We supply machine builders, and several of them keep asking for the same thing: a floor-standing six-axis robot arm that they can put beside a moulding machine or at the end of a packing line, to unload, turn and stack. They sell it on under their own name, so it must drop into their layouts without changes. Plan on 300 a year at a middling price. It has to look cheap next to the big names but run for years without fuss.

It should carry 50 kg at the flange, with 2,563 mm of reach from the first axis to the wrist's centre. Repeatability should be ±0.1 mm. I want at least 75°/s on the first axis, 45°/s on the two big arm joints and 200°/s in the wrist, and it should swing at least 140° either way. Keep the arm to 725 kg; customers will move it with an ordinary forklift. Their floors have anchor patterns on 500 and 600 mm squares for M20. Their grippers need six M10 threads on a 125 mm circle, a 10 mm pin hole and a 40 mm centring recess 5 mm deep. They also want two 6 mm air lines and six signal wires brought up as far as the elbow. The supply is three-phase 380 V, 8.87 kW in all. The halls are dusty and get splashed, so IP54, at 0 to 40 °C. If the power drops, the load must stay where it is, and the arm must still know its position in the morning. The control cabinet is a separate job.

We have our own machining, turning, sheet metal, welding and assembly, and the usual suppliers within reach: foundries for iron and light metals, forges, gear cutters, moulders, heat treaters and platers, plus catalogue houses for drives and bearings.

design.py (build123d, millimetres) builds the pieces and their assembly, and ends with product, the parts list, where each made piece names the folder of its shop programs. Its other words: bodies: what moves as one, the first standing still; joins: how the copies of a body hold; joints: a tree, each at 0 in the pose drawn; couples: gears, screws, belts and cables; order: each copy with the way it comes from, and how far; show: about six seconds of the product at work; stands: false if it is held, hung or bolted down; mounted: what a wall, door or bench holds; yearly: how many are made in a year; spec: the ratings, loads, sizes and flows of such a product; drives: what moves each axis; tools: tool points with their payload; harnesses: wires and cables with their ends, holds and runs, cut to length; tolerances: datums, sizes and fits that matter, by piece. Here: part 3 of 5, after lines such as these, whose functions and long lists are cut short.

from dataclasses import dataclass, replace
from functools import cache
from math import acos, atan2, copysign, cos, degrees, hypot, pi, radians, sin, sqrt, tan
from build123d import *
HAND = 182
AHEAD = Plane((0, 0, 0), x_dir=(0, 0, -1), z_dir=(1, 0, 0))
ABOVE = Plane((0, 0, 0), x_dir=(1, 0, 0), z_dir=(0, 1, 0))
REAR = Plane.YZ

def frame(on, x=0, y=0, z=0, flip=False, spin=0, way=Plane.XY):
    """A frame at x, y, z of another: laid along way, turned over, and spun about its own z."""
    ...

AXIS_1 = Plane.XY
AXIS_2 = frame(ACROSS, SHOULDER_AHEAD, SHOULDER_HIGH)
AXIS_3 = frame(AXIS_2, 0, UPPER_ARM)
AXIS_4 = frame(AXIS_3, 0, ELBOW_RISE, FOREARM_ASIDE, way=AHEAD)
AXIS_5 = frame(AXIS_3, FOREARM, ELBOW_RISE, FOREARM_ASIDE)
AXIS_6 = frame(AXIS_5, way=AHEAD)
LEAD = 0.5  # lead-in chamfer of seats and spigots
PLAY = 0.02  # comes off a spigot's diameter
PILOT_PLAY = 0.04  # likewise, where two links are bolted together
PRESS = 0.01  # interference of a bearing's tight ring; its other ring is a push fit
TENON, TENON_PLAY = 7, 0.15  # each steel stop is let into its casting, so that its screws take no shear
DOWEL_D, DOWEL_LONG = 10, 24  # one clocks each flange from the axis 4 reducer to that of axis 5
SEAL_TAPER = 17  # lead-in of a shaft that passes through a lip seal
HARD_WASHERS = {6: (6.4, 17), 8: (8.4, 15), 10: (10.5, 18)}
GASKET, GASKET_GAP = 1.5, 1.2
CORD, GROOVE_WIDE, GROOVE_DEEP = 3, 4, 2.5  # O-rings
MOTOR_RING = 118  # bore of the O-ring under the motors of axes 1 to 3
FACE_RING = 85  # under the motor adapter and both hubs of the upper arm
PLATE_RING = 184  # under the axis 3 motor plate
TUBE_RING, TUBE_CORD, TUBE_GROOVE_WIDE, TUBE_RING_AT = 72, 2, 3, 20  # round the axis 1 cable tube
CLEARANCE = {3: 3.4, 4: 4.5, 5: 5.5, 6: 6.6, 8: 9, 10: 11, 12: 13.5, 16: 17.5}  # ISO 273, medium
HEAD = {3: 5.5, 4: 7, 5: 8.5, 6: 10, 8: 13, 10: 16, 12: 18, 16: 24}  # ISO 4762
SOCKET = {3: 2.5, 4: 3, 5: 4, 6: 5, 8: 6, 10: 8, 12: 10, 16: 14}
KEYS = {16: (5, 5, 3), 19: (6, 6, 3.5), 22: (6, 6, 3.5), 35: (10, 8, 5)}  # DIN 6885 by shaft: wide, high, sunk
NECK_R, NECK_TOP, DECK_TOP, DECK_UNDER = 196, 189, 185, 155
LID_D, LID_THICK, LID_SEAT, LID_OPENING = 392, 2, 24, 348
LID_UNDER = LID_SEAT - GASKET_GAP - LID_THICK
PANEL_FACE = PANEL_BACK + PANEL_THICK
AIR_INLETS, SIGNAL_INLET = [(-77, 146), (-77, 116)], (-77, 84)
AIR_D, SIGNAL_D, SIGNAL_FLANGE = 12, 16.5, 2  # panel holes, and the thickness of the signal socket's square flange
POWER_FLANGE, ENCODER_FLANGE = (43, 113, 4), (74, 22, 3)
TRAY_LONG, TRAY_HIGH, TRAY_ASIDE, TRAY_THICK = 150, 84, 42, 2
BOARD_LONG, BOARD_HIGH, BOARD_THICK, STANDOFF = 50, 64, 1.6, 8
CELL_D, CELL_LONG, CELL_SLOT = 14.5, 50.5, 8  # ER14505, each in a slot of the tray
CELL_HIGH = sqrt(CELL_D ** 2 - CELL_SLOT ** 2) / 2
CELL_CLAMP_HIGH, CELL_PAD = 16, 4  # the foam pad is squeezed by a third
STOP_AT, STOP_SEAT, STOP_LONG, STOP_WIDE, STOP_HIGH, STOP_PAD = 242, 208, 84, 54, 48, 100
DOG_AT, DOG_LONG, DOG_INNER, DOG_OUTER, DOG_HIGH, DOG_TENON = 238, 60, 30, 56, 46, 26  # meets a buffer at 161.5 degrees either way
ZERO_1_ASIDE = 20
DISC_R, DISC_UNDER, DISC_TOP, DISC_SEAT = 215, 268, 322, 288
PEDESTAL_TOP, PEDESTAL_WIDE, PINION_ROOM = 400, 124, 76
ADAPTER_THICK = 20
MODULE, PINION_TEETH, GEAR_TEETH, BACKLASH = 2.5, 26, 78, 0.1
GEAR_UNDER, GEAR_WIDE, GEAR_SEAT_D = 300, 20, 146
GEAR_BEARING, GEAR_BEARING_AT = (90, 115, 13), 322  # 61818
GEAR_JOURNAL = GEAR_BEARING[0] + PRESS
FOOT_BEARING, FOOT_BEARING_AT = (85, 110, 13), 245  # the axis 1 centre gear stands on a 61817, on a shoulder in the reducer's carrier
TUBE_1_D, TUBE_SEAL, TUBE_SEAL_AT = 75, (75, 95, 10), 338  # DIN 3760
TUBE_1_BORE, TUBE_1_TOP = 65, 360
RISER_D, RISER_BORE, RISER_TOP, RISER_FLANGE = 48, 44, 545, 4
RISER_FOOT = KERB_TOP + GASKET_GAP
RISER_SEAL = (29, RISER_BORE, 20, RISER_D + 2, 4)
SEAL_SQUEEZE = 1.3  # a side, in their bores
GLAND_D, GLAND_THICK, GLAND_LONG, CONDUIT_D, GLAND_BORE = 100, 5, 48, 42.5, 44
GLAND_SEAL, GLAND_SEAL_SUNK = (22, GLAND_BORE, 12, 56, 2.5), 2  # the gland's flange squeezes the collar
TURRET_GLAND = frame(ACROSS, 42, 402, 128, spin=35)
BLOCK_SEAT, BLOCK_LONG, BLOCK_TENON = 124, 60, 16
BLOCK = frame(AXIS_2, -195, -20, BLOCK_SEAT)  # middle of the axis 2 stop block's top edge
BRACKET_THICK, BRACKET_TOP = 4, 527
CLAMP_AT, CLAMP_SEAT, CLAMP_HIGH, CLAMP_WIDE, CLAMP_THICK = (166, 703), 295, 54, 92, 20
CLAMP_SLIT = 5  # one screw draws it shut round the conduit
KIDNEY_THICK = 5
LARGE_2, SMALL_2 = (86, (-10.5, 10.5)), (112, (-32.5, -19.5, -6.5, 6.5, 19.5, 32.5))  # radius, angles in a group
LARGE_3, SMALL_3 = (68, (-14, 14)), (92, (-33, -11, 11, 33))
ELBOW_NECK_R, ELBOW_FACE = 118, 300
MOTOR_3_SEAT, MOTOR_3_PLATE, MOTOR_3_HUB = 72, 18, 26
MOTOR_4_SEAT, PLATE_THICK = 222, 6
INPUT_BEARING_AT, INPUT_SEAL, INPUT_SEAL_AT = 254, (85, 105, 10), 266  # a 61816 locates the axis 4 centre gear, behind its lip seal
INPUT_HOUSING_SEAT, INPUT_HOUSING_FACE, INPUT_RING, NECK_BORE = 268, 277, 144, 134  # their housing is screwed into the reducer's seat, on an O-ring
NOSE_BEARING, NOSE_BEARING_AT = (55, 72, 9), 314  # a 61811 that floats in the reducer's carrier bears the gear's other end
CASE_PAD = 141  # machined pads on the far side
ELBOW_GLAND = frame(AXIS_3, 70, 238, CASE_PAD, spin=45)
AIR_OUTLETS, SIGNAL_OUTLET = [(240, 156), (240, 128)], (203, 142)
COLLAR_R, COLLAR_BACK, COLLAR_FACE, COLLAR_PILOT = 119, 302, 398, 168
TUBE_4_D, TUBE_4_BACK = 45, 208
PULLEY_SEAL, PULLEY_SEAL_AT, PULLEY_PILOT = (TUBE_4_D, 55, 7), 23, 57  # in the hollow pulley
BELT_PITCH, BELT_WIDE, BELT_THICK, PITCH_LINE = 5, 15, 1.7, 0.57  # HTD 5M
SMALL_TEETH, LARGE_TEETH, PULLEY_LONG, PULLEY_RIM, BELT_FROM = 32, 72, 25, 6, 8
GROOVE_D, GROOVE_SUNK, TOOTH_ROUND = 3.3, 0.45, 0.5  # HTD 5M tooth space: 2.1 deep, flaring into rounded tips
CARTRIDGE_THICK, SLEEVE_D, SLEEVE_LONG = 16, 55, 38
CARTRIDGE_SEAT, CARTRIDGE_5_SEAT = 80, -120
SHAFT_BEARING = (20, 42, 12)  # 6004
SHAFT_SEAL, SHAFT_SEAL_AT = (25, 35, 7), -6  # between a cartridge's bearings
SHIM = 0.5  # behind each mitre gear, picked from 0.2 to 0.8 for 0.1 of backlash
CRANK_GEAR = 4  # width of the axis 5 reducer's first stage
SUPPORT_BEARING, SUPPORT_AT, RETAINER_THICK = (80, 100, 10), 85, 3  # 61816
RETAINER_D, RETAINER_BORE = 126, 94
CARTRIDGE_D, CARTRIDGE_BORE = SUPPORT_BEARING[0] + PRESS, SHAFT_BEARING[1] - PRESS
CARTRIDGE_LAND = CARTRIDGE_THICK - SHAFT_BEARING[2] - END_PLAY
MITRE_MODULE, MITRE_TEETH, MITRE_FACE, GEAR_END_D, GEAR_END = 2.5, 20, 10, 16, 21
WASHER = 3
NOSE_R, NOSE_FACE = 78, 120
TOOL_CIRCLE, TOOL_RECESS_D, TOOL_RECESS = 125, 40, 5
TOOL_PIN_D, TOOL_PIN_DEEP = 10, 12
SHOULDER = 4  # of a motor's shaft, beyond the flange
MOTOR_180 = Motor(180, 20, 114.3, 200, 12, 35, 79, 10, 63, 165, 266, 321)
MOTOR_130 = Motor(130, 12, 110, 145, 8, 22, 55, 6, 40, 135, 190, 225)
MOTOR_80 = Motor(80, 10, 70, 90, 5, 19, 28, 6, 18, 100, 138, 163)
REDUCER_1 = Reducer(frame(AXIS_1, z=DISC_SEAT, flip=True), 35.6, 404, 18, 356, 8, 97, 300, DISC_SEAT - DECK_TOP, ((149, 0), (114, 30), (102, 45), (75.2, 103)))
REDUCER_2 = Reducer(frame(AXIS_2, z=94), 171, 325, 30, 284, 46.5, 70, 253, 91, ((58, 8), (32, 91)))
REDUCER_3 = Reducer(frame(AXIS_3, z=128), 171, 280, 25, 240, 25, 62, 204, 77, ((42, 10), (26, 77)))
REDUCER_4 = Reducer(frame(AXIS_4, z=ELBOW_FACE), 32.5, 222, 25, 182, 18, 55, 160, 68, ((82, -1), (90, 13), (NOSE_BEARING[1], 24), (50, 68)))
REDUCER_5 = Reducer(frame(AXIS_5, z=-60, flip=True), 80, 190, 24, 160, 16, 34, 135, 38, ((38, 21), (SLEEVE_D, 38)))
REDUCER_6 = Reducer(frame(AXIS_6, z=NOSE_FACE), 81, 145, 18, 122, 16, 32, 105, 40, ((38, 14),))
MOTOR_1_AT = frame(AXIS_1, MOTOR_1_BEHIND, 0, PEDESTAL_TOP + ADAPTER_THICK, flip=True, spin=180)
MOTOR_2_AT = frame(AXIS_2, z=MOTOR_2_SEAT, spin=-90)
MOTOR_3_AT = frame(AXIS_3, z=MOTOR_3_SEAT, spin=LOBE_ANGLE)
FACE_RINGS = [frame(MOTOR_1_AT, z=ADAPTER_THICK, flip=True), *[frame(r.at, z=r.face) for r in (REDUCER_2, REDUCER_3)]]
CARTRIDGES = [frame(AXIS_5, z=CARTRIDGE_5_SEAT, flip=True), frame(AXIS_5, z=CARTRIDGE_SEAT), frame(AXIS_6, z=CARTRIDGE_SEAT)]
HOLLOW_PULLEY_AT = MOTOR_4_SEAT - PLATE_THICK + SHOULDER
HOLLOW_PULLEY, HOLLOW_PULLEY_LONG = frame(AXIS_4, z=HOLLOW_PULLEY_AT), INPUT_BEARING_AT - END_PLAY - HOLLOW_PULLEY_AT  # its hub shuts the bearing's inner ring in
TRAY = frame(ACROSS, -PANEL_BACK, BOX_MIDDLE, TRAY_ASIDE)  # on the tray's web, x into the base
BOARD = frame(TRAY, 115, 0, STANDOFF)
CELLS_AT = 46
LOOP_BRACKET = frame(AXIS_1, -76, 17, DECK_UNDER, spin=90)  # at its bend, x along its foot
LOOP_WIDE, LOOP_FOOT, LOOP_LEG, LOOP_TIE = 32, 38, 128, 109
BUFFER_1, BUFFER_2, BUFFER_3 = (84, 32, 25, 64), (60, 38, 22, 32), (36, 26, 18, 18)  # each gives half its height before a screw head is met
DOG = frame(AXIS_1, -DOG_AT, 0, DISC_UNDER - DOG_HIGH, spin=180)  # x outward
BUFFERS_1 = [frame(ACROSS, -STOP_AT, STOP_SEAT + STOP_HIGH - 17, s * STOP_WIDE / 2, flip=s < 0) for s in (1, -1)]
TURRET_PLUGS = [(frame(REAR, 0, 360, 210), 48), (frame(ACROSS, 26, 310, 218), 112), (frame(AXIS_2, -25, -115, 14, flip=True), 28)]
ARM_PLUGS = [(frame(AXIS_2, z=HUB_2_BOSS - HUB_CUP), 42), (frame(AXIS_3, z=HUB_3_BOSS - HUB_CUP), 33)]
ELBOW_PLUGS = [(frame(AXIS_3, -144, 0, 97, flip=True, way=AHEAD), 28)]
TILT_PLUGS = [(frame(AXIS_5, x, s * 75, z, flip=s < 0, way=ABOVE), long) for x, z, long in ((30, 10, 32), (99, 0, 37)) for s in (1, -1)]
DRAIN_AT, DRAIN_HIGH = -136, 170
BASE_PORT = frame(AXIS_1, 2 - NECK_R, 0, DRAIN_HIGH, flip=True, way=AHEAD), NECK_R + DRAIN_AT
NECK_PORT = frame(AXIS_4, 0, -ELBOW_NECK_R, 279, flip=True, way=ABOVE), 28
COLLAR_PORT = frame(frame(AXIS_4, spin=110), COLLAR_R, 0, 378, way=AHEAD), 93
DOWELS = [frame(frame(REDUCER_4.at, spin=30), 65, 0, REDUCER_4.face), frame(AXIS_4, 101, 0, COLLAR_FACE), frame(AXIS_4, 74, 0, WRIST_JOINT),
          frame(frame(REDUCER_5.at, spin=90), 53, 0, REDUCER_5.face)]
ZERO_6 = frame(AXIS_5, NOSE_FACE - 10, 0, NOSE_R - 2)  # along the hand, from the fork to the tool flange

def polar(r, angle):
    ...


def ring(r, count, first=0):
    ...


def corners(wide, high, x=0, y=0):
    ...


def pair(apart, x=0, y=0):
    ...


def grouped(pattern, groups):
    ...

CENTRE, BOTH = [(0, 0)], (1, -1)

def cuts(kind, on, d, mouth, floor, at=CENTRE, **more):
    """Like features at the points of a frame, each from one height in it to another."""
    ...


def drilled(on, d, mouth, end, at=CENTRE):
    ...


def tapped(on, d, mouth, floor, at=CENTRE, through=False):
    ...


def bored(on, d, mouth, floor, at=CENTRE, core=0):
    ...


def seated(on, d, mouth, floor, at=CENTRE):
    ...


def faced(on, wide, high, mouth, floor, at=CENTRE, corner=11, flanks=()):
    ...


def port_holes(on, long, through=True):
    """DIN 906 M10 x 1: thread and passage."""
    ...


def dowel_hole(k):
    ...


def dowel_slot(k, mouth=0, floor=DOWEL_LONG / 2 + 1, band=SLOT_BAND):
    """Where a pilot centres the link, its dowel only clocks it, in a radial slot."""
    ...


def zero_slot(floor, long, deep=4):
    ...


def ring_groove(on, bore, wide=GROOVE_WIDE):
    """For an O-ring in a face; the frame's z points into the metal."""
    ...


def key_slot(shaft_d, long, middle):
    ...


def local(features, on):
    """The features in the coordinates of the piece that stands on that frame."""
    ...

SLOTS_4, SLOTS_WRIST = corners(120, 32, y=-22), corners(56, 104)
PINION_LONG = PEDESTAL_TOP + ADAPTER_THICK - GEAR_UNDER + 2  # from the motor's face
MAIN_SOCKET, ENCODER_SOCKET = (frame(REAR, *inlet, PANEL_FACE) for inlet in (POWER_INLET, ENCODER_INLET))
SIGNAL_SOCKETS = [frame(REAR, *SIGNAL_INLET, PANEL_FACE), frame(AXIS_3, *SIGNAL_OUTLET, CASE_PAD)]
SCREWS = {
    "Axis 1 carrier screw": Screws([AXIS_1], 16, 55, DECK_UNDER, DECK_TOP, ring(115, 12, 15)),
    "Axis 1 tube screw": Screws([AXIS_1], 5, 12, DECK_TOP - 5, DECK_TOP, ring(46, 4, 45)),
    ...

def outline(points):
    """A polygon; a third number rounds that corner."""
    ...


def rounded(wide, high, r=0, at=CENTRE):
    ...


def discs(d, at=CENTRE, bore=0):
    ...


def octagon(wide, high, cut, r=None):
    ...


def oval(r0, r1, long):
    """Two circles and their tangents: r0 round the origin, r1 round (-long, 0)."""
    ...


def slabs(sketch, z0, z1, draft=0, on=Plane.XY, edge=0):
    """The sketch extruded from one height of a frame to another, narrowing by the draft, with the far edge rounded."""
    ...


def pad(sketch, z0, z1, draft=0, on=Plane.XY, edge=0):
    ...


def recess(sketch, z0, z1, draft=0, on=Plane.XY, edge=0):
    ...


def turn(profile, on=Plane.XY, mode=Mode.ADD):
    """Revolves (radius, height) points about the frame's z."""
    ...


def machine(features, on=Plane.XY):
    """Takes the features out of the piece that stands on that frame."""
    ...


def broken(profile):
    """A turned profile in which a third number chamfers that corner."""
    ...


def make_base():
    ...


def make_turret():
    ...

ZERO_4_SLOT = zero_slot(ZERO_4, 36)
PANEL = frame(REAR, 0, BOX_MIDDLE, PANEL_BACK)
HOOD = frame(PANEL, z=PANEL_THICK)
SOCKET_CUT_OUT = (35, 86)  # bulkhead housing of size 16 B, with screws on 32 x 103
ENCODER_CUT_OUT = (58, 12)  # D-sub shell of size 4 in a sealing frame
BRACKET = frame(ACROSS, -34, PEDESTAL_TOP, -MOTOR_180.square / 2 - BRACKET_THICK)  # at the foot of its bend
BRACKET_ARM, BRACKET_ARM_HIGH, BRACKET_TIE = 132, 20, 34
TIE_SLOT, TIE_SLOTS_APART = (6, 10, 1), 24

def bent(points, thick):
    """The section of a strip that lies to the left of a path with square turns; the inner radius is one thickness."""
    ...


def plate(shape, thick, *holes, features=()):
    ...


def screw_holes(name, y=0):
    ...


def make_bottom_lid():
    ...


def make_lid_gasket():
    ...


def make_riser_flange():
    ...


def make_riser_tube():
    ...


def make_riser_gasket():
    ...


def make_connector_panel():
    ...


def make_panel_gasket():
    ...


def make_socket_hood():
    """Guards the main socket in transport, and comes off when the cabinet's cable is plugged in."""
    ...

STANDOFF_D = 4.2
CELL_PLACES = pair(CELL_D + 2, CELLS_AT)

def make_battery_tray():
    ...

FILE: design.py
def make_cell_clamp():
    return plate(rounded(54, 16, 3, [(CELLS_AT, 0)]), TRAY_THICK, screw_holes("Cell clamp screw"))


def bracket_leg():
    top, bend = BRACKET_TOP - PEDESTAL_TOP, -2 * BRACKET_THICK
    return outline([(-82, 1, 3), (-42, 1, 8), (-10, 44, 10), (-10, top - BRACKET_ARM_HIGH), (bend, top - BRACKET_ARM_HIGH), (bend, top), (-30, top, 3),
                    (-30, 51, 10), (-54, 19, 6), (-82, 19, 3)])


def make_cable_bracket():
    top = BRACKET_TOP - PEDESTAL_TOP
    with BuildPart() as bracket:
        pad(bracket_leg(), 0, BRACKET_THICK)
        pad(bent([(-10, 0), (0, 0), (0, BRACKET_ARM)], BRACKET_THICK), -top, BRACKET_ARM_HIGH - top, on=Plane.XZ)
        recess(rounded(*TIE_SLOT, pair(TIE_SLOTS_APART, -BRACKET_TIE, top - BRACKET_ARM_HIGH / 2)), -BRACKET_THICK, 0, on=AHEAD)
        machine(SCREWS["Bracket screw"].holes(), BRACKET)
    return bracket.part


def make_loop_bracket():
    """Holds the harness under axis 1, at the end of the loop that lets the panel come out for a change of cells."""
    with BuildPart() as bracket:
        pad(bent([(LOOP_FOOT, 0), (0, 0), (0, -LOOP_LEG)], BRACKET_THICK), -LOOP_WIDE / 2, LOOP_WIDE / 2, on=Plane.XZ)
        recess(rounded(*TIE_SLOT, pair(TIE_SLOTS_APART, LOOP_TIE)), 0, BRACKET_THICK, on=AHEAD)
        machine(SCREWS["Loop bracket screw"].holes(), LOOP_BRACKET)
    return bracket.part


def kidney_plate(large, small):
    """Spreads the load of one group of hub screws."""
    (r0, inner), (r1, outer) = large, small
    with BuildSketch() as shape:
        SlotArc(Edge.make_three_point_arc(polar(r1, outer[0]), (r1, 0), polar(r1, outer[-1])), 22)
        add(outline([polar(r1, outer[0]), (r1, 0), polar(r1, outer[-1]), (r1 * 0.74, r1 * 0.52, 10), (r0 - 16, 30, 20), (r0 - 16, -30, 20), (r1 * 0.74, -r1 * 0.52, 10)]))
    return plate(shape.sketch, KIDNEY_THICK, discs(CLEARANCE[16], grouped(large, [0])), discs(CLEARANCE[10], grouped(small, [0])))


def make_lower_kidney_plate():
    return kidney_plate(LARGE_2, SMALL_2)


def make_upper_kidney_plate():
    return kidney_plate(LARGE_3, SMALL_3)


MOTOR_PLATE_CUTS = tapped(Plane.XY, MOTOR_80.screw, PLATE_THICK, 0, MOTOR_80.holes, through=True)
BELT_TAKE_UP = 4  # travel in the motor plates' slots


def make_axis_4_motor_plate():
    shape = outline([(-72, -50, 8), (72, -50, 8), (72, 8, 8), (42, 42, 8), (-42, 42, 8), (-72, 8, 8)])
    slots = rounded(CLEARANCE[6], CLEARANCE[6] + BELT_TAKE_UP, CLEARANCE[6] / 2, SLOTS_4)
    return plate(shape, PLATE_THICK, discs(MOTOR_80.pilot + 0.4), slots, features=MOTOR_PLATE_CUTS)


def make_wrist_motor_plate():
    slots = rounded(CLEARANCE[6] + BELT_TAKE_UP, CLEARANCE[6], CLEARANCE[6] / 2, SLOTS_WRIST)
    return plate(rounded(86, 124, 8), PLATE_THICK, discs(MOTOR_80.pilot + 0.4), slots, features=MOTOR_PLATE_CUTS)


def make_bearing_retainer():
    return plate(discs(RETAINER_D, bore=RETAINER_BORE), RETAINER_THICK, screw_holes("Retainer screw"))


def make_pulley_rim():
    return plate(discs(2 * tip_radius(SMALL_TEETH) + 6, bore=CLEARANCE[6]), WASHER)


# ---------------------------------------------------------------- milled pieces
STOP = frame(AXIS_1, STOP_AT, 0, STOP_SEAT)
ADAPTER_PROFILE = broken([(MOTOR_180.pilot / 2, 0, LEAD), (120, 0), (120, ADAPTER_THICK), ((PINION_ROOM - PLAY) / 2, ADAPTER_THICK),
                          ((PINION_ROOM - PLAY) / 2, ADAPTER_THICK + 3, LEAD), (36, ADAPTER_THICK + 3, LEAD), (36, 4), (MOTOR_180.pilot / 2, 4)])
ADAPTER_CUTS = local([*ring_groove(MOTOR_1_AT, MOTOR_RING), *ring_groove(FACE_RINGS[0], FACE_RING), *SCREWS["Adapter screw"].holes(sunk=10),
                      *SCREWS["Large motor screw"].only(0).threads(ADAPTER_THICK), *SCREWS["Bracket screw"].threads()], MOTOR_1_AT)
STOP_CUTS = local([*SCREWS["Stop block screw"].holes(sunk=14, wide=1), *SCREWS["Axis 1 buffer screw"].threads(),
                   *zero_slot(frame(AXIS_1, DISC_R + 2, ZERO_1_ASIDE, STOP_SEAT + STOP_HIGH - 4), 42)], STOP)
DOG_CUTS = local([*SCREWS["Dog screw"].holes(sunk=17, wide=1),
                  *[c for s in BOTH for c in faced(DOG, DOG_LONG + 24, 24, DOG_HIGH + TENON, DOG_HIGH, [(0, s * (DOG_TENON / 2 + 12))], corner=8, flanks=(-s,))]], DOG)
BLOCK_FOOT = frame(BLOCK, z=-TENON)
BLOCK_CUTS = local([*SCREWS["Axis 2 block screw"].holes(sunk=BLOCK_LONG - 30), *SCREWS["Axis 2 buffer screw"].only(0).threads(),
                    *faced(BLOCK, 64, 60, -TENON, 0, [(0, -BLOCK_TENON - 30)], corner=8, flanks=(1,))], BLOCK_FOOT)
CLAMPS = [frame(AXIS_2, 0, y - CLAMP_THICK / 2, CLAMP_SEAT - CLAMP_HIGH / 2, way=ABOVE) for y in CLAMP_AT]
CLAMP_SCREWS = SCREWS["Clamp screw"].only(0)
CLAMP_CUTS = local([*seated(CLAMPS[0], CONDUIT_D, CLAMP_THICK, -1), *faced(CLAMPS[0], 34, CLAMP_SLIT, CLAMP_THICK, -1, [(33, 0)], corner=2),
                    *cuts("counterbore", CLAMP_SCREWS.frames[0], CLEARANCE[6], CLAMP_SEAT, CLAMP_SCREWS.joint, CLAMP_SCREWS.at), *CLAMP_SCREWS.threads()], CLAMPS[0])


def motor_outline(motor):
    return octagon(motor.square, motor.square, motor.square / 12, motor.square / 15)


def block_outline():
    return outline([(-22, 0, 3), (22, 0, 3), (22, -66, 3), (-11, -66, 6), (-22, -24, 20)])


def make_motor_adapter():
    with BuildPart() as adapter:
        pad(motor_outline(MOTOR_180), 0, ADAPTER_THICK + 3)
        turn(ADAPTER_PROFILE, mode=Mode.INTERSECT)
        machine(ADAPTER_CUTS)
    return adapter.part


def make_axis_1_stop_block():
    return plate(rounded(STOP_LONG, STOP_WIDE, 3), STOP_HIGH, features=STOP_CUTS)


def make_axis_2_stop_block():
    return plate(block_outline(), BLOCK_LONG + TENON, features=BLOCK_CUTS)


def dog_outline():
    """Its flanks lie flat on a buffer that is half squeezed."""
    x = DOG_LONG / 2
    return outline([(-x, -DOG_INNER / 2, 4), (x, -DOG_OUTER / 2, 4), (x, DOG_OUTER / 2, 4), (-x, DOG_INNER / 2, 4)])


def make_stop_dog():
    return plate(dog_outline(), DOG_HIGH + TENON, features=DOG_CUTS)


def make_conduit_clamp():
    return plate(rounded(CLAMP_WIDE, CLAMP_HIGH, 4), CLAMP_THICK, features=CLAMP_CUTS)


def buffer_cuts(size, axis):
    screws = SCREWS[f"Axis {axis} buffer screw"].only(0)
    return local(screws.holes(sunk=size[2] - screws.head), screws.frames[0])


def buffer(size, axis):
    return plate(rounded(*size[:2], 3), size[2], features=buffer_cuts(size, axis))


def make_axis_1_buffer():
    return buffer(BUFFER_1, 1)


def make_axis_2_buffer():
    return buffer(BUFFER_2, 2)


def make_axis_3_buffer():
    return buffer(BUFFER_3, 3)


# ---------------------------------------------------------------- turned pieces: (radius, height, chamfer)
def tip_radius(teeth):
    return round(teeth * BELT_PITCH / (2 * pi) - PITCH_LINE, 2)


def tube_profile(d, bore, flange_d, flange, long):
    """Its tip tapers, to pass through a lip seal."""
    taper = round(d / 10)
    tip = d / 2 - round(taper * tan(radians(SEAL_TAPER)), 1)
    return broken([(bore / 2, -flange, 1.5), (flange_d / 2, -flange, LEAD), (flange_d / 2, 0), (d / 2, 0), (d / 2, long - taper), (tip, long), (bore / 2, long, 1)])


GEAR = frame(AXIS_1, z=GEAR_UNDER, spin=180 / GEAR_TEETH)
PINION_WIDE, PINION_FLOOR = GEAR_WIDE + 4, PINION_LONG - 16
GEAR_HUB = GEAR_BEARING_AT - GEAR_UNDER
SHAFT_ENDS = (1 - SLEEVE_LONG - GEAR_END, CARTRIDGE_THICK + PULLEY_LONG - 1)
TUBE_1_PROFILE = tube_profile(TUBE_1_D, TUBE_1_BORE, 104, 5, TUBE_1_TOP - DECK_TOP)
TUBE_4_PROFILE = tube_profile(TUBE_4_D, 37, 72, 4, COLLAR_FACE + 5 - TUBE_4_BACK)
TUBE_4_TRACK = COLLAR_FACE + 5 - HOLLOW_PULLEY_AT - PULLEY_SEAL_AT - PULLEY_SEAL[2] / 2  # where the lip runs, from the tube's flange

HOUSING_RIM, INPUT_SHOULDER = (REDUCER_4.spigot_d - PLAY) / 2, INPUT_BEARING_AT + SUPPORT_BEARING[2]
INPUT_HOUSING_PROFILE = broken([(SUPPORT_BEARING[1] / 2, INPUT_BEARING_AT, LEAD), (RETAINER_D / 2, INPUT_BEARING_AT, 1), (RETAINER_D / 2, INPUT_HOUSING_SEAT),
                                (HOUSING_RIM, INPUT_HOUSING_SEAT, 1), (HOUSING_RIM, INPUT_HOUSING_FACE, LEAD), (INPUT_SEAL[1] / 2, INPUT_HOUSING_FACE, 1),
                                (INPUT_SEAL[1] / 2, INPUT_SEAL_AT), (RETAINER_BORE / 2, INPUT_SEAL_AT), (RETAINER_BORE / 2, INPUT_SHOULDER),
                                (SUPPORT_BEARING[1] / 2, INPUT_SHOULDER)])
PINION_PROFILE = broken([(17.5, SHOULDER, LEAD), (28, SHOULDER, 1), (28, PINION_LONG - PINION_WIDE), (MODULE * (PINION_TEETH / 2 + 1), PINION_LONG - PINION_WIDE),
                         (MODULE * (PINION_TEETH / 2 + 1), PINION_LONG, 1), (22.5, PINION_LONG), (22.5, PINION_FLOOR), (17.5, PINION_FLOOR)])
GEAR_PROFILE = broken([(40, 3), (GEAR_SEAT_D / 2, 3), (GEAR_SEAT_D / 2, 0, LEAD), (MODULE * (GEAR_TEETH / 2 + 1), 0), (MODULE * (GEAR_TEETH / 2 + 1), GEAR_WIDE, 1),
                       (48, GEAR_WIDE), (48, GEAR_HUB), (GEAR_JOURNAL / 2, GEAR_HUB), (GEAR_JOURNAL / 2, GEAR_HUB + GEAR_BEARING[2], LEAD),
                       (40, GEAR_HUB + GEAR_BEARING[2], LEAD)])
PLATE_3_PROFILE = broken([(MOTOR_130.pilot / 2, 0, LEAD), ((REDUCER_3.spigot_d - PILOT_PLAY) / 2, 0, 1), ((REDUCER_3.spigot_d - PILOT_PLAY) / 2, MOTOR_3_PLATE, LEAD),
                          (82, MOTOR_3_PLATE), (82, MOTOR_3_HUB, 1), (MOTOR_130.pilot / 2, MOTOR_3_HUB, LEAD)])
COLLAR_BORE = TUBE_4_D + PILOT_PLAY  # the tube keeps the size of its seal
COLLAR_PROFILE = broken([(112.5, COLLAR_BACK, LEAD), (COLLAR_R, COLLAR_BACK, 1), (COLLAR_R, COLLAR_FACE, 1), ((COLLAR_PILOT - PILOT_PLAY) / 2, COLLAR_FACE),
                         ((COLLAR_PILOT - PILOT_PLAY) / 2, COLLAR_FACE + 5, LEAD), (COLLAR_BORE / 2, COLLAR_FACE + 5, LEAD), (COLLAR_BORE / 2, COLLAR_FACE - 14),
                         (27, COLLAR_FACE - 14), (27, ELBOW_FACE + REDUCER_4.face),
                         (REDUCER_4.carrier_d / 2, ELBOW_FACE + REDUCER_4.face), (REDUCER_4.carrier_d / 2, ELBOW_FACE + 58, LEAD), (112.5, ELBOW_FACE + 58)])
CARTRIDGE_PROFILE = broken([(CARTRIDGE_BORE / 2, -SLEEVE_LONG, LEAD), ((SLEEVE_D - PLAY) / 2, -SLEEVE_LONG, 1), ((SLEEVE_D - PLAY) / 2, 0), (CARTRIDGE_D / 2, 0, LEAD),
                            (CARTRIDGE_D / 2, CARTRIDGE_THICK, LEAD), (CARTRIDGE_BORE / 2, CARTRIDGE_THICK, LEAD), (CARTRIDGE_BORE / 2, CARTRIDGE_LAND),
                            (SHAFT_SEAL[1] / 2, CARTRIDGE_LAND, LEAD), (SHAFT_SEAL[1] / 2, SHAFT_SEAL_AT), (15.5, SHAFT_SEAL_AT), (15.5, SHAFT_SEAL_AT - 3),
                            (18, SHAFT_SEAL_AT - 3), (18, SHAFT_BEARING[2] - SLEEVE_LONG), (CARTRIDGE_BORE / 2, SHAFT_BEARING[2] - SLEEVE_LONG)])
SHAFT_TRACK = (SHAFT_BEARING[2] - SLEEVE_LONG + 4, CARTRIDGE_THICK - SHAFT_BEARING[2])
SHAFT_PROFILE = broken([(0, SHAFT_ENDS[0]), (7.99, SHAFT_ENDS[0], LEAD), (7.99, 0.5 - SLEEVE_LONG), (10, 0.5 - SLEEVE_LONG, LEAD), (10, SHAFT_BEARING[2] - SLEEVE_LONG),
                        (11.3, SHAFT_BEARING[2] - SLEEVE_LONG), (SHAFT_SEAL[0] / 2, SHAFT_TRACK[0]), (SHAFT_SEAL[0] / 2, SHAFT_TRACK[1]), (10, CARTRIDGE_THICK - SHAFT_BEARING[2]),
                        (10, CARTRIDGE_THICK - 1.5), (9.49, CARTRIDGE_THICK - 0.3), (9.49, SHAFT_ENDS[1], LEAD), (0, SHAFT_ENDS[1])])
PULLEY_PROFILE = broken([(9.5, 0, LEAD), (13, 0), (13, 3), (28, 3, LEAD), (28, PULLEY_LONG), (9.5, PULLEY_LONG, LEAD)])
HOLLOW_PULLEY_PROFILE = broken([(24, 3, LEAD), (60, 3, LEAD), (60, PULLEY_LONG), (42.5, PULLEY_LONG), (42.5, HOLLOW_PULLEY_LONG, 0.3), (PULLEY_PILOT / 2, HOLLOW_PULLEY_LONG, LEAD),
                                (PULLEY_PILOT / 2, HOLLOW_PULLEY_LONG - 3), (PULLEY_SEAL[1] / 2, HOLLOW_PULLEY_LONG - 3, LEAD), (PULLEY_SEAL[1] / 2, PULLEY_SEAL_AT),
                                (24, PULLEY_SEAL_AT)])
FLANGE_PROFILE = broken([(0, NOSE_FACE + REDUCER_6.face), (REDUCER_6.carrier_d / 2, NOSE_FACE + REDUCER_6.face), (REDUCER_6.carrier_d / 2, NOSE_FACE + 36, LEAD),
                         (73.5, NOSE_FACE + 36), (73.5, NOSE_FACE + 2, LEAD), (NOSE_R, NOSE_FACE + 2, LEAD), (NOSE_R, HAND, 2), (TOOL_RECESS_D / 2, HAND, LEAD),
                         (TOOL_RECESS_D / 2, HAND - TOOL_RECESS), (0, HAND - TOOL_RECESS)])

GEAR_CUTS = local(SCREWS["Gear screw"].holes(sunk=7, wide=1), GEAR)
TUBE_1_CUTS = drilled(Plane.XY, CLEARANCE[5], -5, 0, SCREWS["Axis 1 tube screw"].at)
TUBE_1_GROOVE = bored(Plane.XY, TUBE_1_D + 2, TUBE_RING_AT - TUBE_GROOVE_WIDE / 2, TUBE_RING_AT + TUBE_GROOVE_WIDE / 2, core=TUBE_RING)
TUBE_4_CUTS = drilled(Plane.XY, CLEARANCE[5], -4, 0, SCREWS["Axis 4 tube screw"].at)
PLATE_3_CUTS = local([*ring_groove(MOTOR_3_AT, MOTOR_RING), *ring_groove(MOTOR_3_AT, PLATE_RING), *SCREWS["Axis 3 motor screw"].threads(),
                      *SCREWS["Axis 3 plate screw"].holes(sunk=9, wide=4)], MOTOR_3_AT)
INPUT_HOUSING_CUTS = local([*ring_groove(frame(AXIS_4, z=INPUT_HOUSING_SEAT), INPUT_RING, 4.8), *SCREWS["Input housing screw"].holes(sunk=4, wide=1.5),
                            *SCREWS["Retainer screw"].only(1).threads()], AXIS_4)
COLLAR_CUTS = local([*SCREWS["Collar screw"].holes(sunk=16, wide=4), *SCREWS["Axis 4 tube screw"].threads(), *SCREWS["Forearm screw"].threads(),
                     *bored(DOWELS[0], 18, 35, 19), *dowel_slot(0, 19, -1), *dowel_hole(1), *port_holes(*COLLAR_PORT), *ZERO_4_SLOT], AXIS_4)
JACKING_THREADS = tapped(Plane.XY, 8, COLLAR_FACE + 5, ELBOW_FACE + REDUCER_4.face, ring(46, 3, 30), through=True)
CARTRIDGE_CUTS = local(SCREWS["Cartridge screw"].only(0).holes(sunk=6, wide=1.5), CARTRIDGES[0])
SHAFT_KEYS = [(19, MOTOR_80.key_long, CARTRIDGE_THICK + 12), (GEAR_END_D, 14, -SLEEVE_LONG - 10)]  # shaft, length, middle
SHAFT_CUTS = [c for key in SHAFT_KEYS for c in key_slot(*key)]
SHAFT_THREADS = tapped(Plane.XY, 6, SHAFT_ENDS[0], SHAFT_ENDS[0] + 14) + tapped(Plane.XY, 6, SHAFT_ENDS[1], SHAFT_ENDS[1] - 14)
HOLLOW_PULLEY_CUTS = local(SCREWS["Hollow pulley screw"].holes(sunk=6, wide=1.5), HOLLOW_PULLEY)
FLANGE_CUTS = local([*SCREWS["Flange screw"].holes(sunk=12, wide=1), *zero_slot(ZERO_6, 60),
                     *cuts("ream", AXIS_6, TOOL_PIN_D, HAND, HAND - TOOL_PIN_DEEP, [(0, TOOL_CIRCLE / 2)]),
                     *tapped(AXIS_6, 10, HAND, NOSE_FACE + 36, ring(TOOL_CIRCLE / 2, 6), through=True)], AXIS_6)


def keyway_top(shaft_d):
    """From the axis to the floor of a hub's keyway, DIN 6885."""
    _, high, sunk = KEYS[shaft_d]
    return shaft_d / 2 + high - sunk + 0.3


def involute(teeth, module, radius):
    """Half of a tooth's angle at that radius, for a pressure angle of 20 degrees."""
    pitch = module * teeth / 2
    roll = acos(min(pitch * cos(radians(20)) / radius, 1))
    return degrees((pi * module / 2 - BACKLASH) / (2 * pitch) + tan(radians(20)) - radians(20) - tan(roll) + roll)


def spur_teeth(teeth):
    root, tip = MODULE * (teeth / 2 - 1.25), MODULE * (teeth / 2 + 1) + 0.2
    radii = [root + (tip - root) * k / 6 for k in range(7)]
    flank = [(r, involute(teeth, MODULE, r)) for r in radii]
    with BuildSketch() as wheel:
        with BuildLine():
            for k in range(teeth):
                middle = 360 * k / teeth
                up, down = ([polar(r, middle + s * half) for r, half in flank] for s in (-1, 1))
                add([Edge.make_spline([Vector(p) for p in side]) for side in (up, down)]
                    + [Edge.make_line(up[-1], down[-1]), Edge.make_line(down[0], polar(root, middle + 360 / teeth - flank[0][1]))])
        make_face()
    return wheel.sketch


def pulley_teeth(teeth):
    """Each tooth's arcs as (centre of the groove before it, centres of its two rounded tips)."""
    tip = tip_radius(teeth)
    groove, crest, apart = tip - GROOVE_SUNK, tip - TOOTH_ROUND, GROOVE_D / 2 + TOOTH_ROUND
    half, pitch = degrees(acos((groove ** 2 + crest ** 2 - apart ** 2) / (2 * groove * crest))), 360 / teeth
    return [[Vector(polar(r, k * pitch + angle)) for r, angle in ((groove, 0), (crest, half), (crest, pitch - half))] for k in range(teeth)]


def pulley_outline(teeth):
    tip, centres = tip_radius(teeth), pulley_teeth(teeth)
    with BuildSketch() as wheel:
        with BuildLine():
            for k, (groove, first, second) in enumerate(centres):
                before, beyond = centres[k - 1][2], centres[(k + 1) % teeth][0]
                flanks = [crest + (space - crest).normalized() * TOOTH_ROUND for crest, space in ((before, groove), (first, groove), (second, beyond))]
                land = [crest.normalized() * tip for crest in (first, second)]
                ThreePointArc(flanks[0], groove - groove.normalized() * GROOVE_D / 2, flanks[1])
                RadiusArc(flanks[1], land[0], -TOOTH_ROUND)
                RadiusArc(*land, -tip)
                RadiusArc(land[1], flanks[2], -TOOTH_ROUND)
        make_face()
    return wheel.sketch


def toothed(blank, teeth):
    with BuildPart() as pulley:
        add(blank)
        recess(discs(2 * tip_radius(teeth) + 24) - pulley_outline(teeth), PULLEY_RIM, PULLEY_LONG)
    return pulley.part


def turned(profile, features=(), keyway=0, teeth=0):
    low, high = min(p[1] for p in profile), max(p[1] for p in profile)
    with BuildPart() as part:
        turn(profile)
        if teeth:
            add(slabs(spur_teeth(teeth), low - 1, high + 1), mode=Mode.INTERSECT)
        if keyway:
            recess(rounded(keyway_top(keyway), KEYS[keyway][0], at=[(keyway_top(keyway) / 2, 0)]), low, high)
        machine(features)
    return part.part


def make_axis_1_cable_tube():
    return turned(TUBE_1_PROFILE, TUBE_1_CUTS + TUBE_1_GROOVE)


def make_axis_4_cable_tube():
    return turned(TUBE_4_PROFILE, TUBE_4_CUTS)


def make_input_housing():
    return turned(INPUT_HOUSING_PROFILE, INPUT_HOUSING_CUTS)


def make_axis_1_pinion():
    return turned(PINION_PROFILE, keyway=MOTOR_180.shaft, teeth=PINION_TEETH)


def make_axis_1_gear():
    return turned(GEAR_PROFILE, GEAR_CUTS, teeth=GEAR_TEETH)


def make_axis_3_motor_plate():
    return turned(PLATE_3_PROFILE, PLATE_3_CUTS)


def make_axis_4_collar():
    return turned(COLLAR_PROFILE, COLLAR_CUTS + JACKING_THREADS)


def make_bearing_cartridge():
    return turned(CARTRIDGE_PROFILE, CARTRIDGE_CUTS)


def make_wrist_shaft():
    return turned(SHAFT_PROFILE, SHAFT_CUTS + SHAFT_THREADS)


def make_pulley():
    return toothed(turned(PULLEY_PROFILE, keyway=MOTOR_80.shaft), SMALL_TEETH)


def make_hollow_pulley():
    return toothed(turned(HOLLOW_PULLEY_PROFILE, HOLLOW_PULLEY_CUTS), LARGE_TEETH)


def make_tool_flange():
    return turned(FLANGE_PROFILE, FLANGE_CUTS)


# ---------------------------------------------------------------- bought parts
@cache
def make_screw(d, long):
    with BuildPart() as screw:
        turn(broken([(0, -long), (d / 2, -long, min(0.6, d / 10)), (d / 2, 0), (HEAD[d] / 2, 0), (HEAD[d] / 2, d, d / 10), (0, d)]))
        with BuildSketch(Plane.XY.offset(d)):
            RegularPolygon(SOCKET[d] / 2, 6, major_radius=False)
        extrude(amount=-0.55 * d, mode=Mode.SUBTRACT)
    return screw.part


def make_ring(bore, outside, wide):
    return plate(discs(outside, bore=bore), wide)


def make_inner_ring(bore, outside, wide):
    return make_ring(bore, round(bore + 0.32 * (outside - bore)), wide)


def make_outer_ring(bore, outside, wide):
    return make_ring(round(bore + 0.32 * (outside - bore)) + 0.4, outside, wide)


def make_o_ring(bore, cord=CORD):
    with BuildPart() as o_ring:
        Torus((bore + cord) / 2, cord / 2)
    return o_ring.part


def make_key(shaft_d, long):
    """DIN 6885 A, as it lies on a shaft along z."""
    wide, high, sunk = KEYS[shaft_d]
    with BuildPart() as key:
        pad(rounded(long, wide, wide / 2), shaft_d / 2 - sunk, shaft_d / 2 - sunk + high, on=AHEAD)
    return key.part


def key_middle(motor):
    return (SHOULDER + motor.shaft_long) / 2


def motor_sockets(motor):
    """The mouths of the power and the encoder socket, with z the way out."""
    if motor is MOTOR_80:
        return [frame(Plane.XY, x, 29, -motor.brake - 12, flip=True) for x in (15, -15)]
    return [frame(Plane.XY, round(0.66 * motor.square), 0, -motor.stator - 20, way=AHEAD), frame(Plane.XY, round(0.32 * motor.square), 0, 18 - motor.encoder, way=AHEAD)]


POWER_PLUG, ENCODER_PLUG = 28, 22


def make_angled_plug(d):
    """On a socket's mouth; the cable leaves along x."""
    with BuildPart() as plug:
        pad(discs(d), 0, d - 2, edge=2)
        pad(discs(d - 6), 0, -8)
        pad(discs(d - 10), 0, d - 4, on=plug_outlet(Plane.XY, d, 0), edge=1)
    return plug.part


def plug_outlet(on, d, out):
    return frame(on, out, 0, d / 2 - 1, way=AHEAD)


def make_motor_stator(m):
    with BuildPart() as stator:
        pad(motor_outline(m), 0, -m.flange)
        pad(discs(m.pilot - PLAY), 0, 3)
        with BuildPart():  # the frame: a round barrel with four pairs of ribs, and a channel to each screw
            pad(discs(0.94 * m.square), -m.flange, -m.stator)
            for angle in range(0, 360, 90):
                pad(Rot(0, 0, angle) * rounded(m.square / 12, 0.16 * m.square, 2, pair(0.52 * m.square, y=0.41 * m.square)), -m.flange, -m.stator)
            recess(discs(HEAD[m.screw] + 8, m.holes), -m.flange, -m.stator)
        if m is MOTOR_180:  # holes for cable clips in the ribs beside the sockets
            recess(discs(4, corners(50, 0.52 * m.square, 85)), m.square / 2, m.square / 2 - 8, on=AHEAD)
        recess(discs(CLEARANCE[m.screw], m.holes), 0, -m.flange)
        recess(discs(m.shaft + 6.1), 3, -m.stator)
        recess(discs(0.6 * m.square + 1), -m.flange, 8 - m.stator)
    return stator.part


def make_motor_rotor(m):
    journal, drum, end = m.shaft / 2 + 3, 0.3 * m.square, m.shaft / 2 - 0.01
    profile = [(0, -m.brake - 8), (journal, -m.brake - 8), (journal, 8.1 - m.stator), (drum, 8.1 - m.stator), (drum, -m.flange - 0.1), (journal, -m.flange - 0.1),
               (journal, SHOULDER), (end, SHOULDER), (end, m.shaft_long, LEAD), (0, m.shaft_long)]
    return turned(broken(profile), key_slot(m.shaft, m.key_long, key_middle(m)) + rotor_thread(m))


def rotor_thread(m):
    return tapped(Plane.XY, m.end_screw, m.shaft_long, m.shaft_long - 3 * m.end_screw, through=True)


def make_motor_brake(m):
    power, encoder = motor_sockets(m)
    with BuildPart() as brake:
        if m is MOTOR_80:
            pad(octagon(76, 76, 14), -m.stator, -m.brake)
            recess(discs(HEAD[m.screw] + 2, m.holes), -m.stator, -m.brake)
            for socket in (power, encoder):
                pad(rounded(16, 12, 1), -12, 0, on=socket)
        else:
            pad(discs(0.97 * m.square), -m.stator, -m.brake, edge=3)
            for angle in (90, 270):  # two ribs run on over the tie rods
                pad(Rot(0, 0, angle) * rounded(m.square / 12, m.square / 8, 2, [(0.26 * m.square, 0.425 * m.square)]), -m.stator, -m.brake)
            pad(rounded(40, 0.3 * m.square, 5, [(0.6 * m.square - 20, 0)]), -m.stator, -m.stator - 0.33 * m.square)
            pad(rounded(36, 36, 4), -20, 0, on=power)
            recess(discs(POWER_PLUG - 6), -8.5, 0, on=power)
        recess(discs(m.shaft + 6.1), -m.stator, -m.brake)
    return brake.part


def make_motor_encoder(m):
    d, socket = round(0.47 * m.square), motor_sockets(m)[1]
    with BuildPart() as encoder:
        pad(discs(d), -m.brake, -m.encoder, edge=3)
        if m is MOTOR_180:
            recess(discs(7, [polar(d / 2, a) for a in range(45, 316, 15)]), -m.brake - 18, -m.encoder)
        if m is not MOTOR_80:
            pad(rounded(30, 30, 4), -20, 0, on=socket)
            recess(discs(ENCODER_PLUG - 6), -8.5, 0, on=socket)
        recess(discs(m.shaft + 7), -m.brake, -m.brake - 9)
    return encoder.part


REDUCERS = dict(enumerate([REDUCER_1, REDUCER_2, REDUCER_3, REDUCER_4, REDUCER_5, REDUCER_6], 1))
CASE_HOLES = {k: SCREWS["Turret screw"].threads(REDUCER_1.flange) if k == 1 else SCREWS[f"Axis {k} case screw"].holes() for k in REDUCERS}
CARRIER_SCREWS = {1: ["Axis 1 carrier screw", "Axis 1 tube screw"], 2: ["Lower hub large screw", "Lower hub small screw"],
                  3: ["Upper hub large screw", "Upper hub small screw"], 4: ["Collar screw"], 5: ["Axis 5 carrier screw"], 6: ["Flange screw"]}
CARRIER_HOLES = {k: [c for name in names for c in SCREWS[name].threads()] for k, names in CARRIER_SCREWS.items()}
CARRIER_HOLES[1] += drilled(AXIS_1, 10, DECK_TOP, DISC_SEAT + REDUCER_1.spigot, [(DRAIN_AT, 0)])  # the grease's way past a crankshaft
CARRIER_HOLES[1] += seated(AXIS_1, FOOT_BEARING[1], FOOT_BEARING_AT + FOOT_BEARING[2], FOOT_BEARING_AT)
CARRIER_HOLES[4] += dowel_hole(0)
CARRIER_HOLES[5] += dowel_hole(3)


def main_bearing(r):
    """Bore, outside and width of a reducer's two angular-contact bearings."""
    return r.carrier_d - PLAY + 0.1, r.carrier_d + round(0.55 * (r.spigot_d - r.carrier_d)), round((r.spigot + r.nose) / 5)


def main_bearings_at(r):
    return [6 - r.spigot, r.nose - 4 - main_bearing(r)[2]]


def make_reducer_case(k):
    r = REDUCERS[k]
    bore, spigot, groove = r.carrier_d / 2 + 0.5, (r.spigot_d - PLAY) / 2, r.spigot_d / 2 - GROOVE_DEEP
    _, outside, wide = main_bearing(r)
    back, front = main_bearings_at(r)
    case = turned(broken([(bore, -r.spigot), (spigot, -r.spigot, LEAD),
                          (spigot, -2 - GROOVE_WIDE), (groove, -2 - GROOVE_WIDE), (groove, -2), (spigot, -2), (spigot, 0),
                          (r.flange_d / 2, 0, LEAD), (r.flange_d / 2, r.flange, LEAD), (spigot, r.flange), (spigot, r.nose, 1), (bore, r.nose),
                          (bore, front + wide), (outside / 2, front + wide), (outside / 2, back), (bore, back)]), local(CASE_HOLES[k], r.at))
    with BuildPart() as part:
        add(case)
        if k == 5:  # its case is the output: the three crank gears round the input gear are drawn with it
            pad(discs(50, ring(44, 3)), -r.spigot, CRANK_GEAR - r.spigot)
    return part.part


def make_reducer_carrier(k):
    r = REDUCERS[k]
    radius, (_, outside, wide), (back, front) = (r.carrier_d - PLAY) / 2, main_bearing(r), main_bearings_at(r)
    rear = (CRANK_GEAR + 0.5) * (k == 5) - r.spigot
    with BuildPart() as carrier:
        turn(broken([(0, rear), (radius, rear), (radius, r.face, LEAD), (0, r.face)]))
        pad(discs(outside - 1), back + wide + 0.05, front - 0.05)  # the cycloid discs
        for (d, end), start in zip(r.bore, [-r.spigot, *[step[1] for step in r.bore]]):
            recess(discs(d), start, end)
        machine(CARRIER_HOLES[k], r.at)
    return carrier.part


def make_centre_gear_1():
    """The input of a hollow reducer; the teeth of all input gears are left plain."""
    top, foot = DISC_SEAT - GEAR_UNDER - 3, DISC_SEAT - FOOT_BEARING_AT
    rim, journal, shoulder = (GEAR_SEAT_D - PLAY) / 2, (FOOT_BEARING[0] + PRESS) / 2, foot - FOOT_BEARING[2]
    return turned(broken([(39, top), (rim, top), (rim, -1.1), (55.9, -1.1), (55.9, shoulder - 1), (46, shoulder - 1), (46, shoulder),
                          (journal, shoulder), (journal, foot, LEAD), (39, foot)]),
                  local(SCREWS["Gear screw"].threads(), REDUCER_1.at))


def make_centre_gear_4():
    back, shoulder, nose = (z - ELBOW_FACE for z in (HOLLOW_PULLEY_AT + HOLLOW_PULLEY_LONG, INPUT_SHOULDER, NOSE_BEARING_AT))
    pilot, journal, track, tip = (PULLEY_PILOT - PLAY) / 2, (SUPPORT_BEARING[0] + PRESS) / 2, INPUT_SEAL[0] / 2, (NOSE_BEARING[0] + PRESS) / 2
    neck, front = -REDUCER_4.spigot - 2, nose + NOSE_BEARING[2]
    return turned(broken([(24, back - 2.5), (pilot, back - 2.5, LEAD), (pilot, back), (journal, back, LEAD), (journal, shoulder), (track - 0.7, shoulder), (track, shoulder + 2),
                          (track, neck), (39.9, neck), (39.9, 0), (43.9, 0), (43.9, 12), (29.5, 12), (29.5, nose), (tip, nose), (tip, front, LEAD), (24, front)]),
                  local(SCREWS["Hollow pulley screw"].threads(), REDUCER_4.at))


def make_input_gear(motor, reducer, end):
    """Keyed to a motor's shaft and held by a long screw."""
    hub, gear, floor = reducer.bore[0][0] / 2 - 1, reducer.bore[1][0] / 2 - 0.5, motor.shaft_long + 2
    hole = CLEARANCE[motor.end_screw] / 2
    with BuildPart() as part:
        turn([(motor.shaft / 2, SHOULDER), (hub, SHOULDER), (hub, floor + 7), (gear, floor + 7), (gear, end), (hole, end), (hole, floor), (motor.shaft / 2, floor)])
        recess(rounded(keyway_top(motor.shaft), KEYS[motor.shaft][0], at=[(keyway_top(motor.shaft) / 2, 0)]), SHOULDER, floor)
    return part.part


def make_wrist_input_gear(bore, hub, long):
    return turned([(bore / 2, 0), (13, 0), (13, 2), (18.5, 2), (18.5, long), (13, long), (13, hub), (bore / 2, hub)], keyway=bore)


def make_mitre_gear():
    """Straight teeth that run to the apex, where axes 5 and 6 cross."""
    apex, pitch, half = CARTRIDGE_SEAT - SLEEVE_LONG - SHIM, MITRE_MODULE * MITRE_TEETH / 2, sqrt(0.5)
    cone = pitch / half

    def heel(height):
        return pitch + height * half, apex - pitch + height * half

    def toward_apex(point, z):
        share = (apex - z) / (apex - point[-1])
        return (*[v * share for v in point[:-1]], z)

    heights = [MITRE_MODULE * k for k in (-1.4, -0.7, 0, 0.5, 1)]
    flank = [(*heel(h), (involute(MITRE_TEETH / half, MITRE_MODULE, cone + h) - 0.1) / half) for h in heights]
    section = [(*polar(r, s * angle), z) for s in (1, -1) for r, z, angle in flank[::s]]
    tooth = Solid.make_loft([Wire.make_polygon([toward_apex(p, z) for p in section]) for z in (10, 30)], ruled=True)
    toe = 1 - MITRE_FACE / cone
    root, tip = heel(-1.25 * MITRE_MODULE), heel(1.1 * MITRE_MODULE)
    toe_root, toe_tip = ((r * toe, apex - (apex - z) * toe) for r, z in (root, tip))
    with BuildPart() as gear:
        with PolarLocations(0, MITRE_TEETH):
            add(tooth)
        turn([(10, root[1]), root, tip, toe_tip, toe_root, (10, GEAR_END - 2)], mode=Mode.INTERSECT)
        turn([(GEAR_END_D / 2, 0), (13, 0), (13, 2), (18, 2), (18, 11), root, toe_root, (13, GEAR_END), (GEAR_END_D / 2, GEAR_END)])
        recess(rounded(keyway_top(GEAR_END_D), KEYS[GEAR_END_D][0], at=[(keyway_top(GEAR_END_D) / 2, 0)]), 0, GEAR_END + 1)
    return gear.part


def make_belt(teeth, centres):
    """Round a pulley of so many teeth at the origin and a small one toward -x; its teeth are left off."""
    large, small = tip_radius(teeth), tip_radius(SMALL_TEETH)
    return plate(oval(large + BELT_THICK, small + BELT_THICK, centres), BELT_WIDE, oval(large, small, centres))


def make_grease_plug():
    with BuildPart() as plug:
        turn(broken([(0, -8), (5, -8, LEAD), (5, 0), (7, 0), (7, 3, LEAD), (0, 3)]))
        recess(outline(ring(2.9, 6)), 3, -2)
    return plug.part


def make_taper_plug():
    with BuildPart() as plug:
        turn(broken([(0, -8), (5, -8, LEAD), (5, 0), (0, 0)]))
        recess(outline(ring(2.9, 6)), 0, -4)
    return plug.part


def make_cable_seal(bundle, d, long, collar_d, collar):
    """Its collar lies on z = 0. It grips each cable and hose in a hole of its own; these are drawn as one."""
    r = d / 2 + SEAL_SQUEEZE
    return turned(broken([(bundle / 2, -long, 2), (r, -long, 2.5), (r, 0), (collar_d / 2, 0), (collar_d / 2, collar), (bundle / 2, collar, 1)]))


def make_dowel():
    r, end = (DOWEL_D + PRESS) / 2, DOWEL_LONG / 2  # m6
    return turned(broken([(0, -end), (r, -end, 1), (r, end, LEAD), (3, end), (3, 0), (0, 0)]))


def make_conduit_gland():
    with BuildPart() as gland:
        turn([(CONDUIT_D / 2, 0), (GLAND_D / 2, 0), (GLAND_D / 2, GLAND_THICK, 1), (33, GLAND_THICK), (33, 30, 3), (28, 30), (27, GLAND_LONG, 2), (CONDUIT_D / 2, GLAND_LONG, 2)])
        recess(screw_holes("Gland screw"), 0, GLAND_THICK)
    return gland.part


SOCKET_BACK, ENCODER_SOCKET_BACK, FITTING_BACK = 24, 8, 13
HOSE_ELBOW_OUTLET = frame(Plane.XY, 17, 0, 8, way=AHEAD)


def make_panel_socket(flange, cut_out, back, front, screw):
    wide, high = (size - 1 for size in cut_out)
    with BuildPart() as socket:
        pad(rounded(*flange[:2], 3), 0, flange[2])
        pad(rounded(wide, high, 2), -back, front)
        recess(rounded(wide - 4, high - 4, 1), front, flange[2] + 2)
        recess(screw_holes(screw), 0, flange[2])
    return socket.part


def make_hose_elbow():
    """Its stem is pushed into a fitting; the hose leaves along x."""
    with BuildPart() as elbow:
        pad(discs(6), -12, 8)
        pad(discs(11), 0, -23, on=HOSE_ELBOW_OUTLET, edge=2)
        recess(discs(4), -12, 8)
        recess(discs(6), 0, -20, on=HOSE_ELBOW_OUTLET)
    return elbow.part


def make_air_fitting():
    with BuildPart() as fitting:
        pad(discs(AIR_D), -FITTING_BACK, 13, edge=1)
        pad(outline(ring(9.5, 6)), 0, 6)
        recess(discs(6), -FITTING_BACK, 13)
    return fitting.part


def make_signal_socket():
    with BuildPart() as socket:
        turn(broken([(0, -FITTING_BACK), (8, -FITTING_BACK, LEAD), (8, 0), (10, 0), (10, 15, 1), (7, 15), (7, 6), (0, 6)]))
        pad(rounded(30, 30, 3), 0, SIGNAL_FLANGE)
        recess(screw_holes("Signal socket screw"), 0, SIGNAL_FLANGE)
    return socket.part


def make_cell():
    return plate(discs(CELL_D), CELL_LONG)


def make_cell_pad():
    return plate(rounded(32, 16), CELL_PAD)


def make_battery_board():
    return plate(rounded(BOARD_LONG, BOARD_HIGH), BOARD_THICK, discs(3.2, SCREWS["Board screw"].at))


# ---------------------------------------------------------------- assembly
LARGE_MOTORS = [MOTOR_1_AT, MOTOR_2_AT]
SHAFT_BEARINGS = [frame(on, z=z) for on in CARTRIDGES for z in (-SLEEVE_LONG, CARTRIDGE_THICK - SHAFT_BEARING[2])]
PLUGS = [on for on, _ in TURRET_PLUGS + ARM_PLUGS + ELBOW_PLUGS + TILT_PLUGS]
PORTS = [on for on, _ in (BASE_PORT, NECK_PORT, COLLAR_PORT)]
SUPPORT_BEARINGS = [frame(AXIS_5, z=SUPPORT_AT), frame(AXIS_4, z=INPUT_BEARING_AT)]
AIR_FITTINGS = [frame(REAR, *p, PANEL_FACE) for p in AIR_INLETS] + [frame(AXIS_3, *p, CASE_PAD) for p in AIR_OUTLETS]
HOSE_ELBOWS = [frame(on, z=-FITTING_BACK, flip=True) for on in AIR_FITTINGS[2:]]  # lead the hoses back along the wall, away from the axis 4 belt
# The plugs of motors 1 to 3, each turned toward its cable's way
POWER_PLUGS, ENCODER_PLUGS = ([frame(Plane(on.location * motor_sockets(motor)[k].location), spin=turns[k])
                               for on, motor, turns in ((MOTOR_1_AT, MOTOR_180, (-90, -90)), (MOTOR_2_AT, MOTOR_180, (180, 235)), (MOTOR_3_AT, MOTOR_130, (180, -90)))]
                              for k in (0, 1))
CELLS = [frame(TRAY, x, -CELL_LONG / 2, CELL_HIGH, way=ABOVE) for x, _ in CELL_PLACES]


def at(piece, on, **place):
    return frame(on, **place).location * piece


def each(piece, frames, **place):
    return [at(piece, on, **place) for on in frames]


def screws(name):
    return [place * Pos(0, 0, SCREWS[name].washer) * make_screw(SCREWS[name].d, SCREWS[name].long) for place in SCREWS[name].places()]


def washers(name):
    return [place * make_ring(*HARD_WASHERS[SCREWS[name].d], SCREWS[name].washer) for place in SCREWS[name].places()]


if __name__ == "__main__":
    squeezed = -(GASKET + GASKET_GAP) / 2
    standoff, long_standoff = (make_ring(3, STANDOFF_D, high + TRAY_THICK) for high in (STANDOFF, CELL_CLAMP_HIGH))
    end_washer = make_ring(6.4, 24, WASHER)
    assembly = Compound(children=[
        at(make_base(), AXIS_1),  # Base-1
        at(make_bottom_lid(), AXIS_1, z=LID_UNDER),  # Bottom lid-1

        at(make_lid_gasket(), AXIS_1, z=LID_SEAT + squeezed),  # Lid gasket-1
        at(make_connector_panel(), PANEL),  # Connector panel-1
        at(make_panel_gasket(), PANEL, z=squeezed),  # Panel gasket-1
        at(make_socket_hood(), HOOD),  # Socket hood-1
        at(make_panel_socket(POWER_FLANGE, SOCKET_CUT_OUT, SOCKET_BACK, 16, "Socket screw"), MAIN_SOCKET),  # Main socket-1
        at(make_panel_socket(ENCODER_FLANGE, ENCODER_CUT_OUT, ENCODER_SOCKET_BACK, 10, "Encoder socket screw"), ENCODER_SOCKET),  # Encoder socket-1
        *each(make_air_fitting(), AIR_FITTINGS),  # Air fitting
        *each(make_hose_elbow(), HOSE_ELBOWS),  # Hose elbow
        *each(make_signal_socket(), SIGNAL_SOCKETS),  # Signal socket
        at(make_battery_tray(), TRAY),  # Battery tray-1
        *[at(standoff, BOARD, x=x, y=y, z=-STANDOFF - TRAY_THICK) for x, y in SCREWS["Board screw"].at],  # Standoff
        at(make_battery_board(), BOARD),  # Battery board-1
        *each(make_cell(), CELLS),  # Encoder cell
        *[at(long_standoff, TRAY, x=x, y=y, z=-TRAY_THICK) for x, y in SCREWS["Cell clamp screw"].at],  # Long standoff
        at(make_cell_clamp(), TRAY, z=CELL_CLAMP_HIGH),  # Cell clamp-1
        at(make_cell_pad(), TRAY, x=CELLS_AT, z=CELL_CLAMP_HIGH - CELL_PAD),  # Cell pad-1
        at(make_loop_bracket(), LOOP_BRACKET),  # Loop bracket-1
        at(make_axis_1_stop_block(), STOP),  # Axis 1 stop block-1
        *each(make_axis_1_buffer(), BUFFERS_1),  # Axis 1 buffer
        at(make_axis_1_cable_tube(), AXIS_1, z=DECK_TOP),  # Axis 1 cable tube-1
        at(make_riser_gasket(), AXIS_1, z=RISER_FOOT + squeezed),  # Riser gasket-1
        at(make_riser_flange(), AXIS_1, z=RISER_FOOT),  # Riser flange-1
        at(make_riser_tube(), AXIS_1, z=RISER_FOOT),  # Riser tube-1
        at(make_cable_seal(*RISER_SEAL), AXIS_1, z=RISER_TOP),  # Riser seal-1
        *each(make_cable_seal(*GLAND_SEAL), [TURRET_GLAND, ELBOW_GLAND], z=-GLAND_SEAL_SUNK),  # Gland seal
        at(make_centre_gear_1(), REDUCER_1.at),  # Axis 1 input gear-1
        at(make_inner_ring(*FOOT_BEARING), AXIS_1, z=FOOT_BEARING_AT),  # Foot bearing inner ring-1
        at(make_outer_ring(*FOOT_BEARING), AXIS_1, z=FOOT_BEARING_AT),  # Foot bearing outer ring-1
        at(make_axis_1_gear(), GEAR),  # Axis 1 gear-1
        at(make_inner_ring(*GEAR_BEARING), AXIS_1, z=GEAR_BEARING_AT),  # Gear bearing inner ring-1
        at(make_outer_ring(*GEAR_BEARING), AXIS_1, z=GEAR_BEARING_AT),  # Gear bearing outer ring-1
        at(make_ring(*TUBE_SEAL), AXIS_1, z=TUBE_SEAL_AT),  # Tube lip seal-1
        at(make_turret(), AXIS_1),  # Turret-1
        at(make_stop_dog(), DOG),  # Stop dog-1
        at(make_motor_adapter(), MOTOR_1_AT),  # Motor adapter-1
        at(make_cable_bracket(), BRACKET),  # Cable bracket-1
        *each(make_motor_stator(MOTOR_180), LARGE_MOTORS),  # Large motor stator
        *each(make_motor_rotor(MOTOR_180), LARGE_MOTORS),  # Large motor rotor
        *each(make_motor_brake(MOTOR_180), LARGE_MOTORS),  # Large motor brake
        *each(make_motor_encoder(MOTOR_180), LARGE_MOTORS),  # Large motor encoder
        *each(make_key(MOTOR_180.shaft, MOTOR_180.key_long), LARGE_MOTORS, z=key_middle(MOTOR_180)),  # Large key
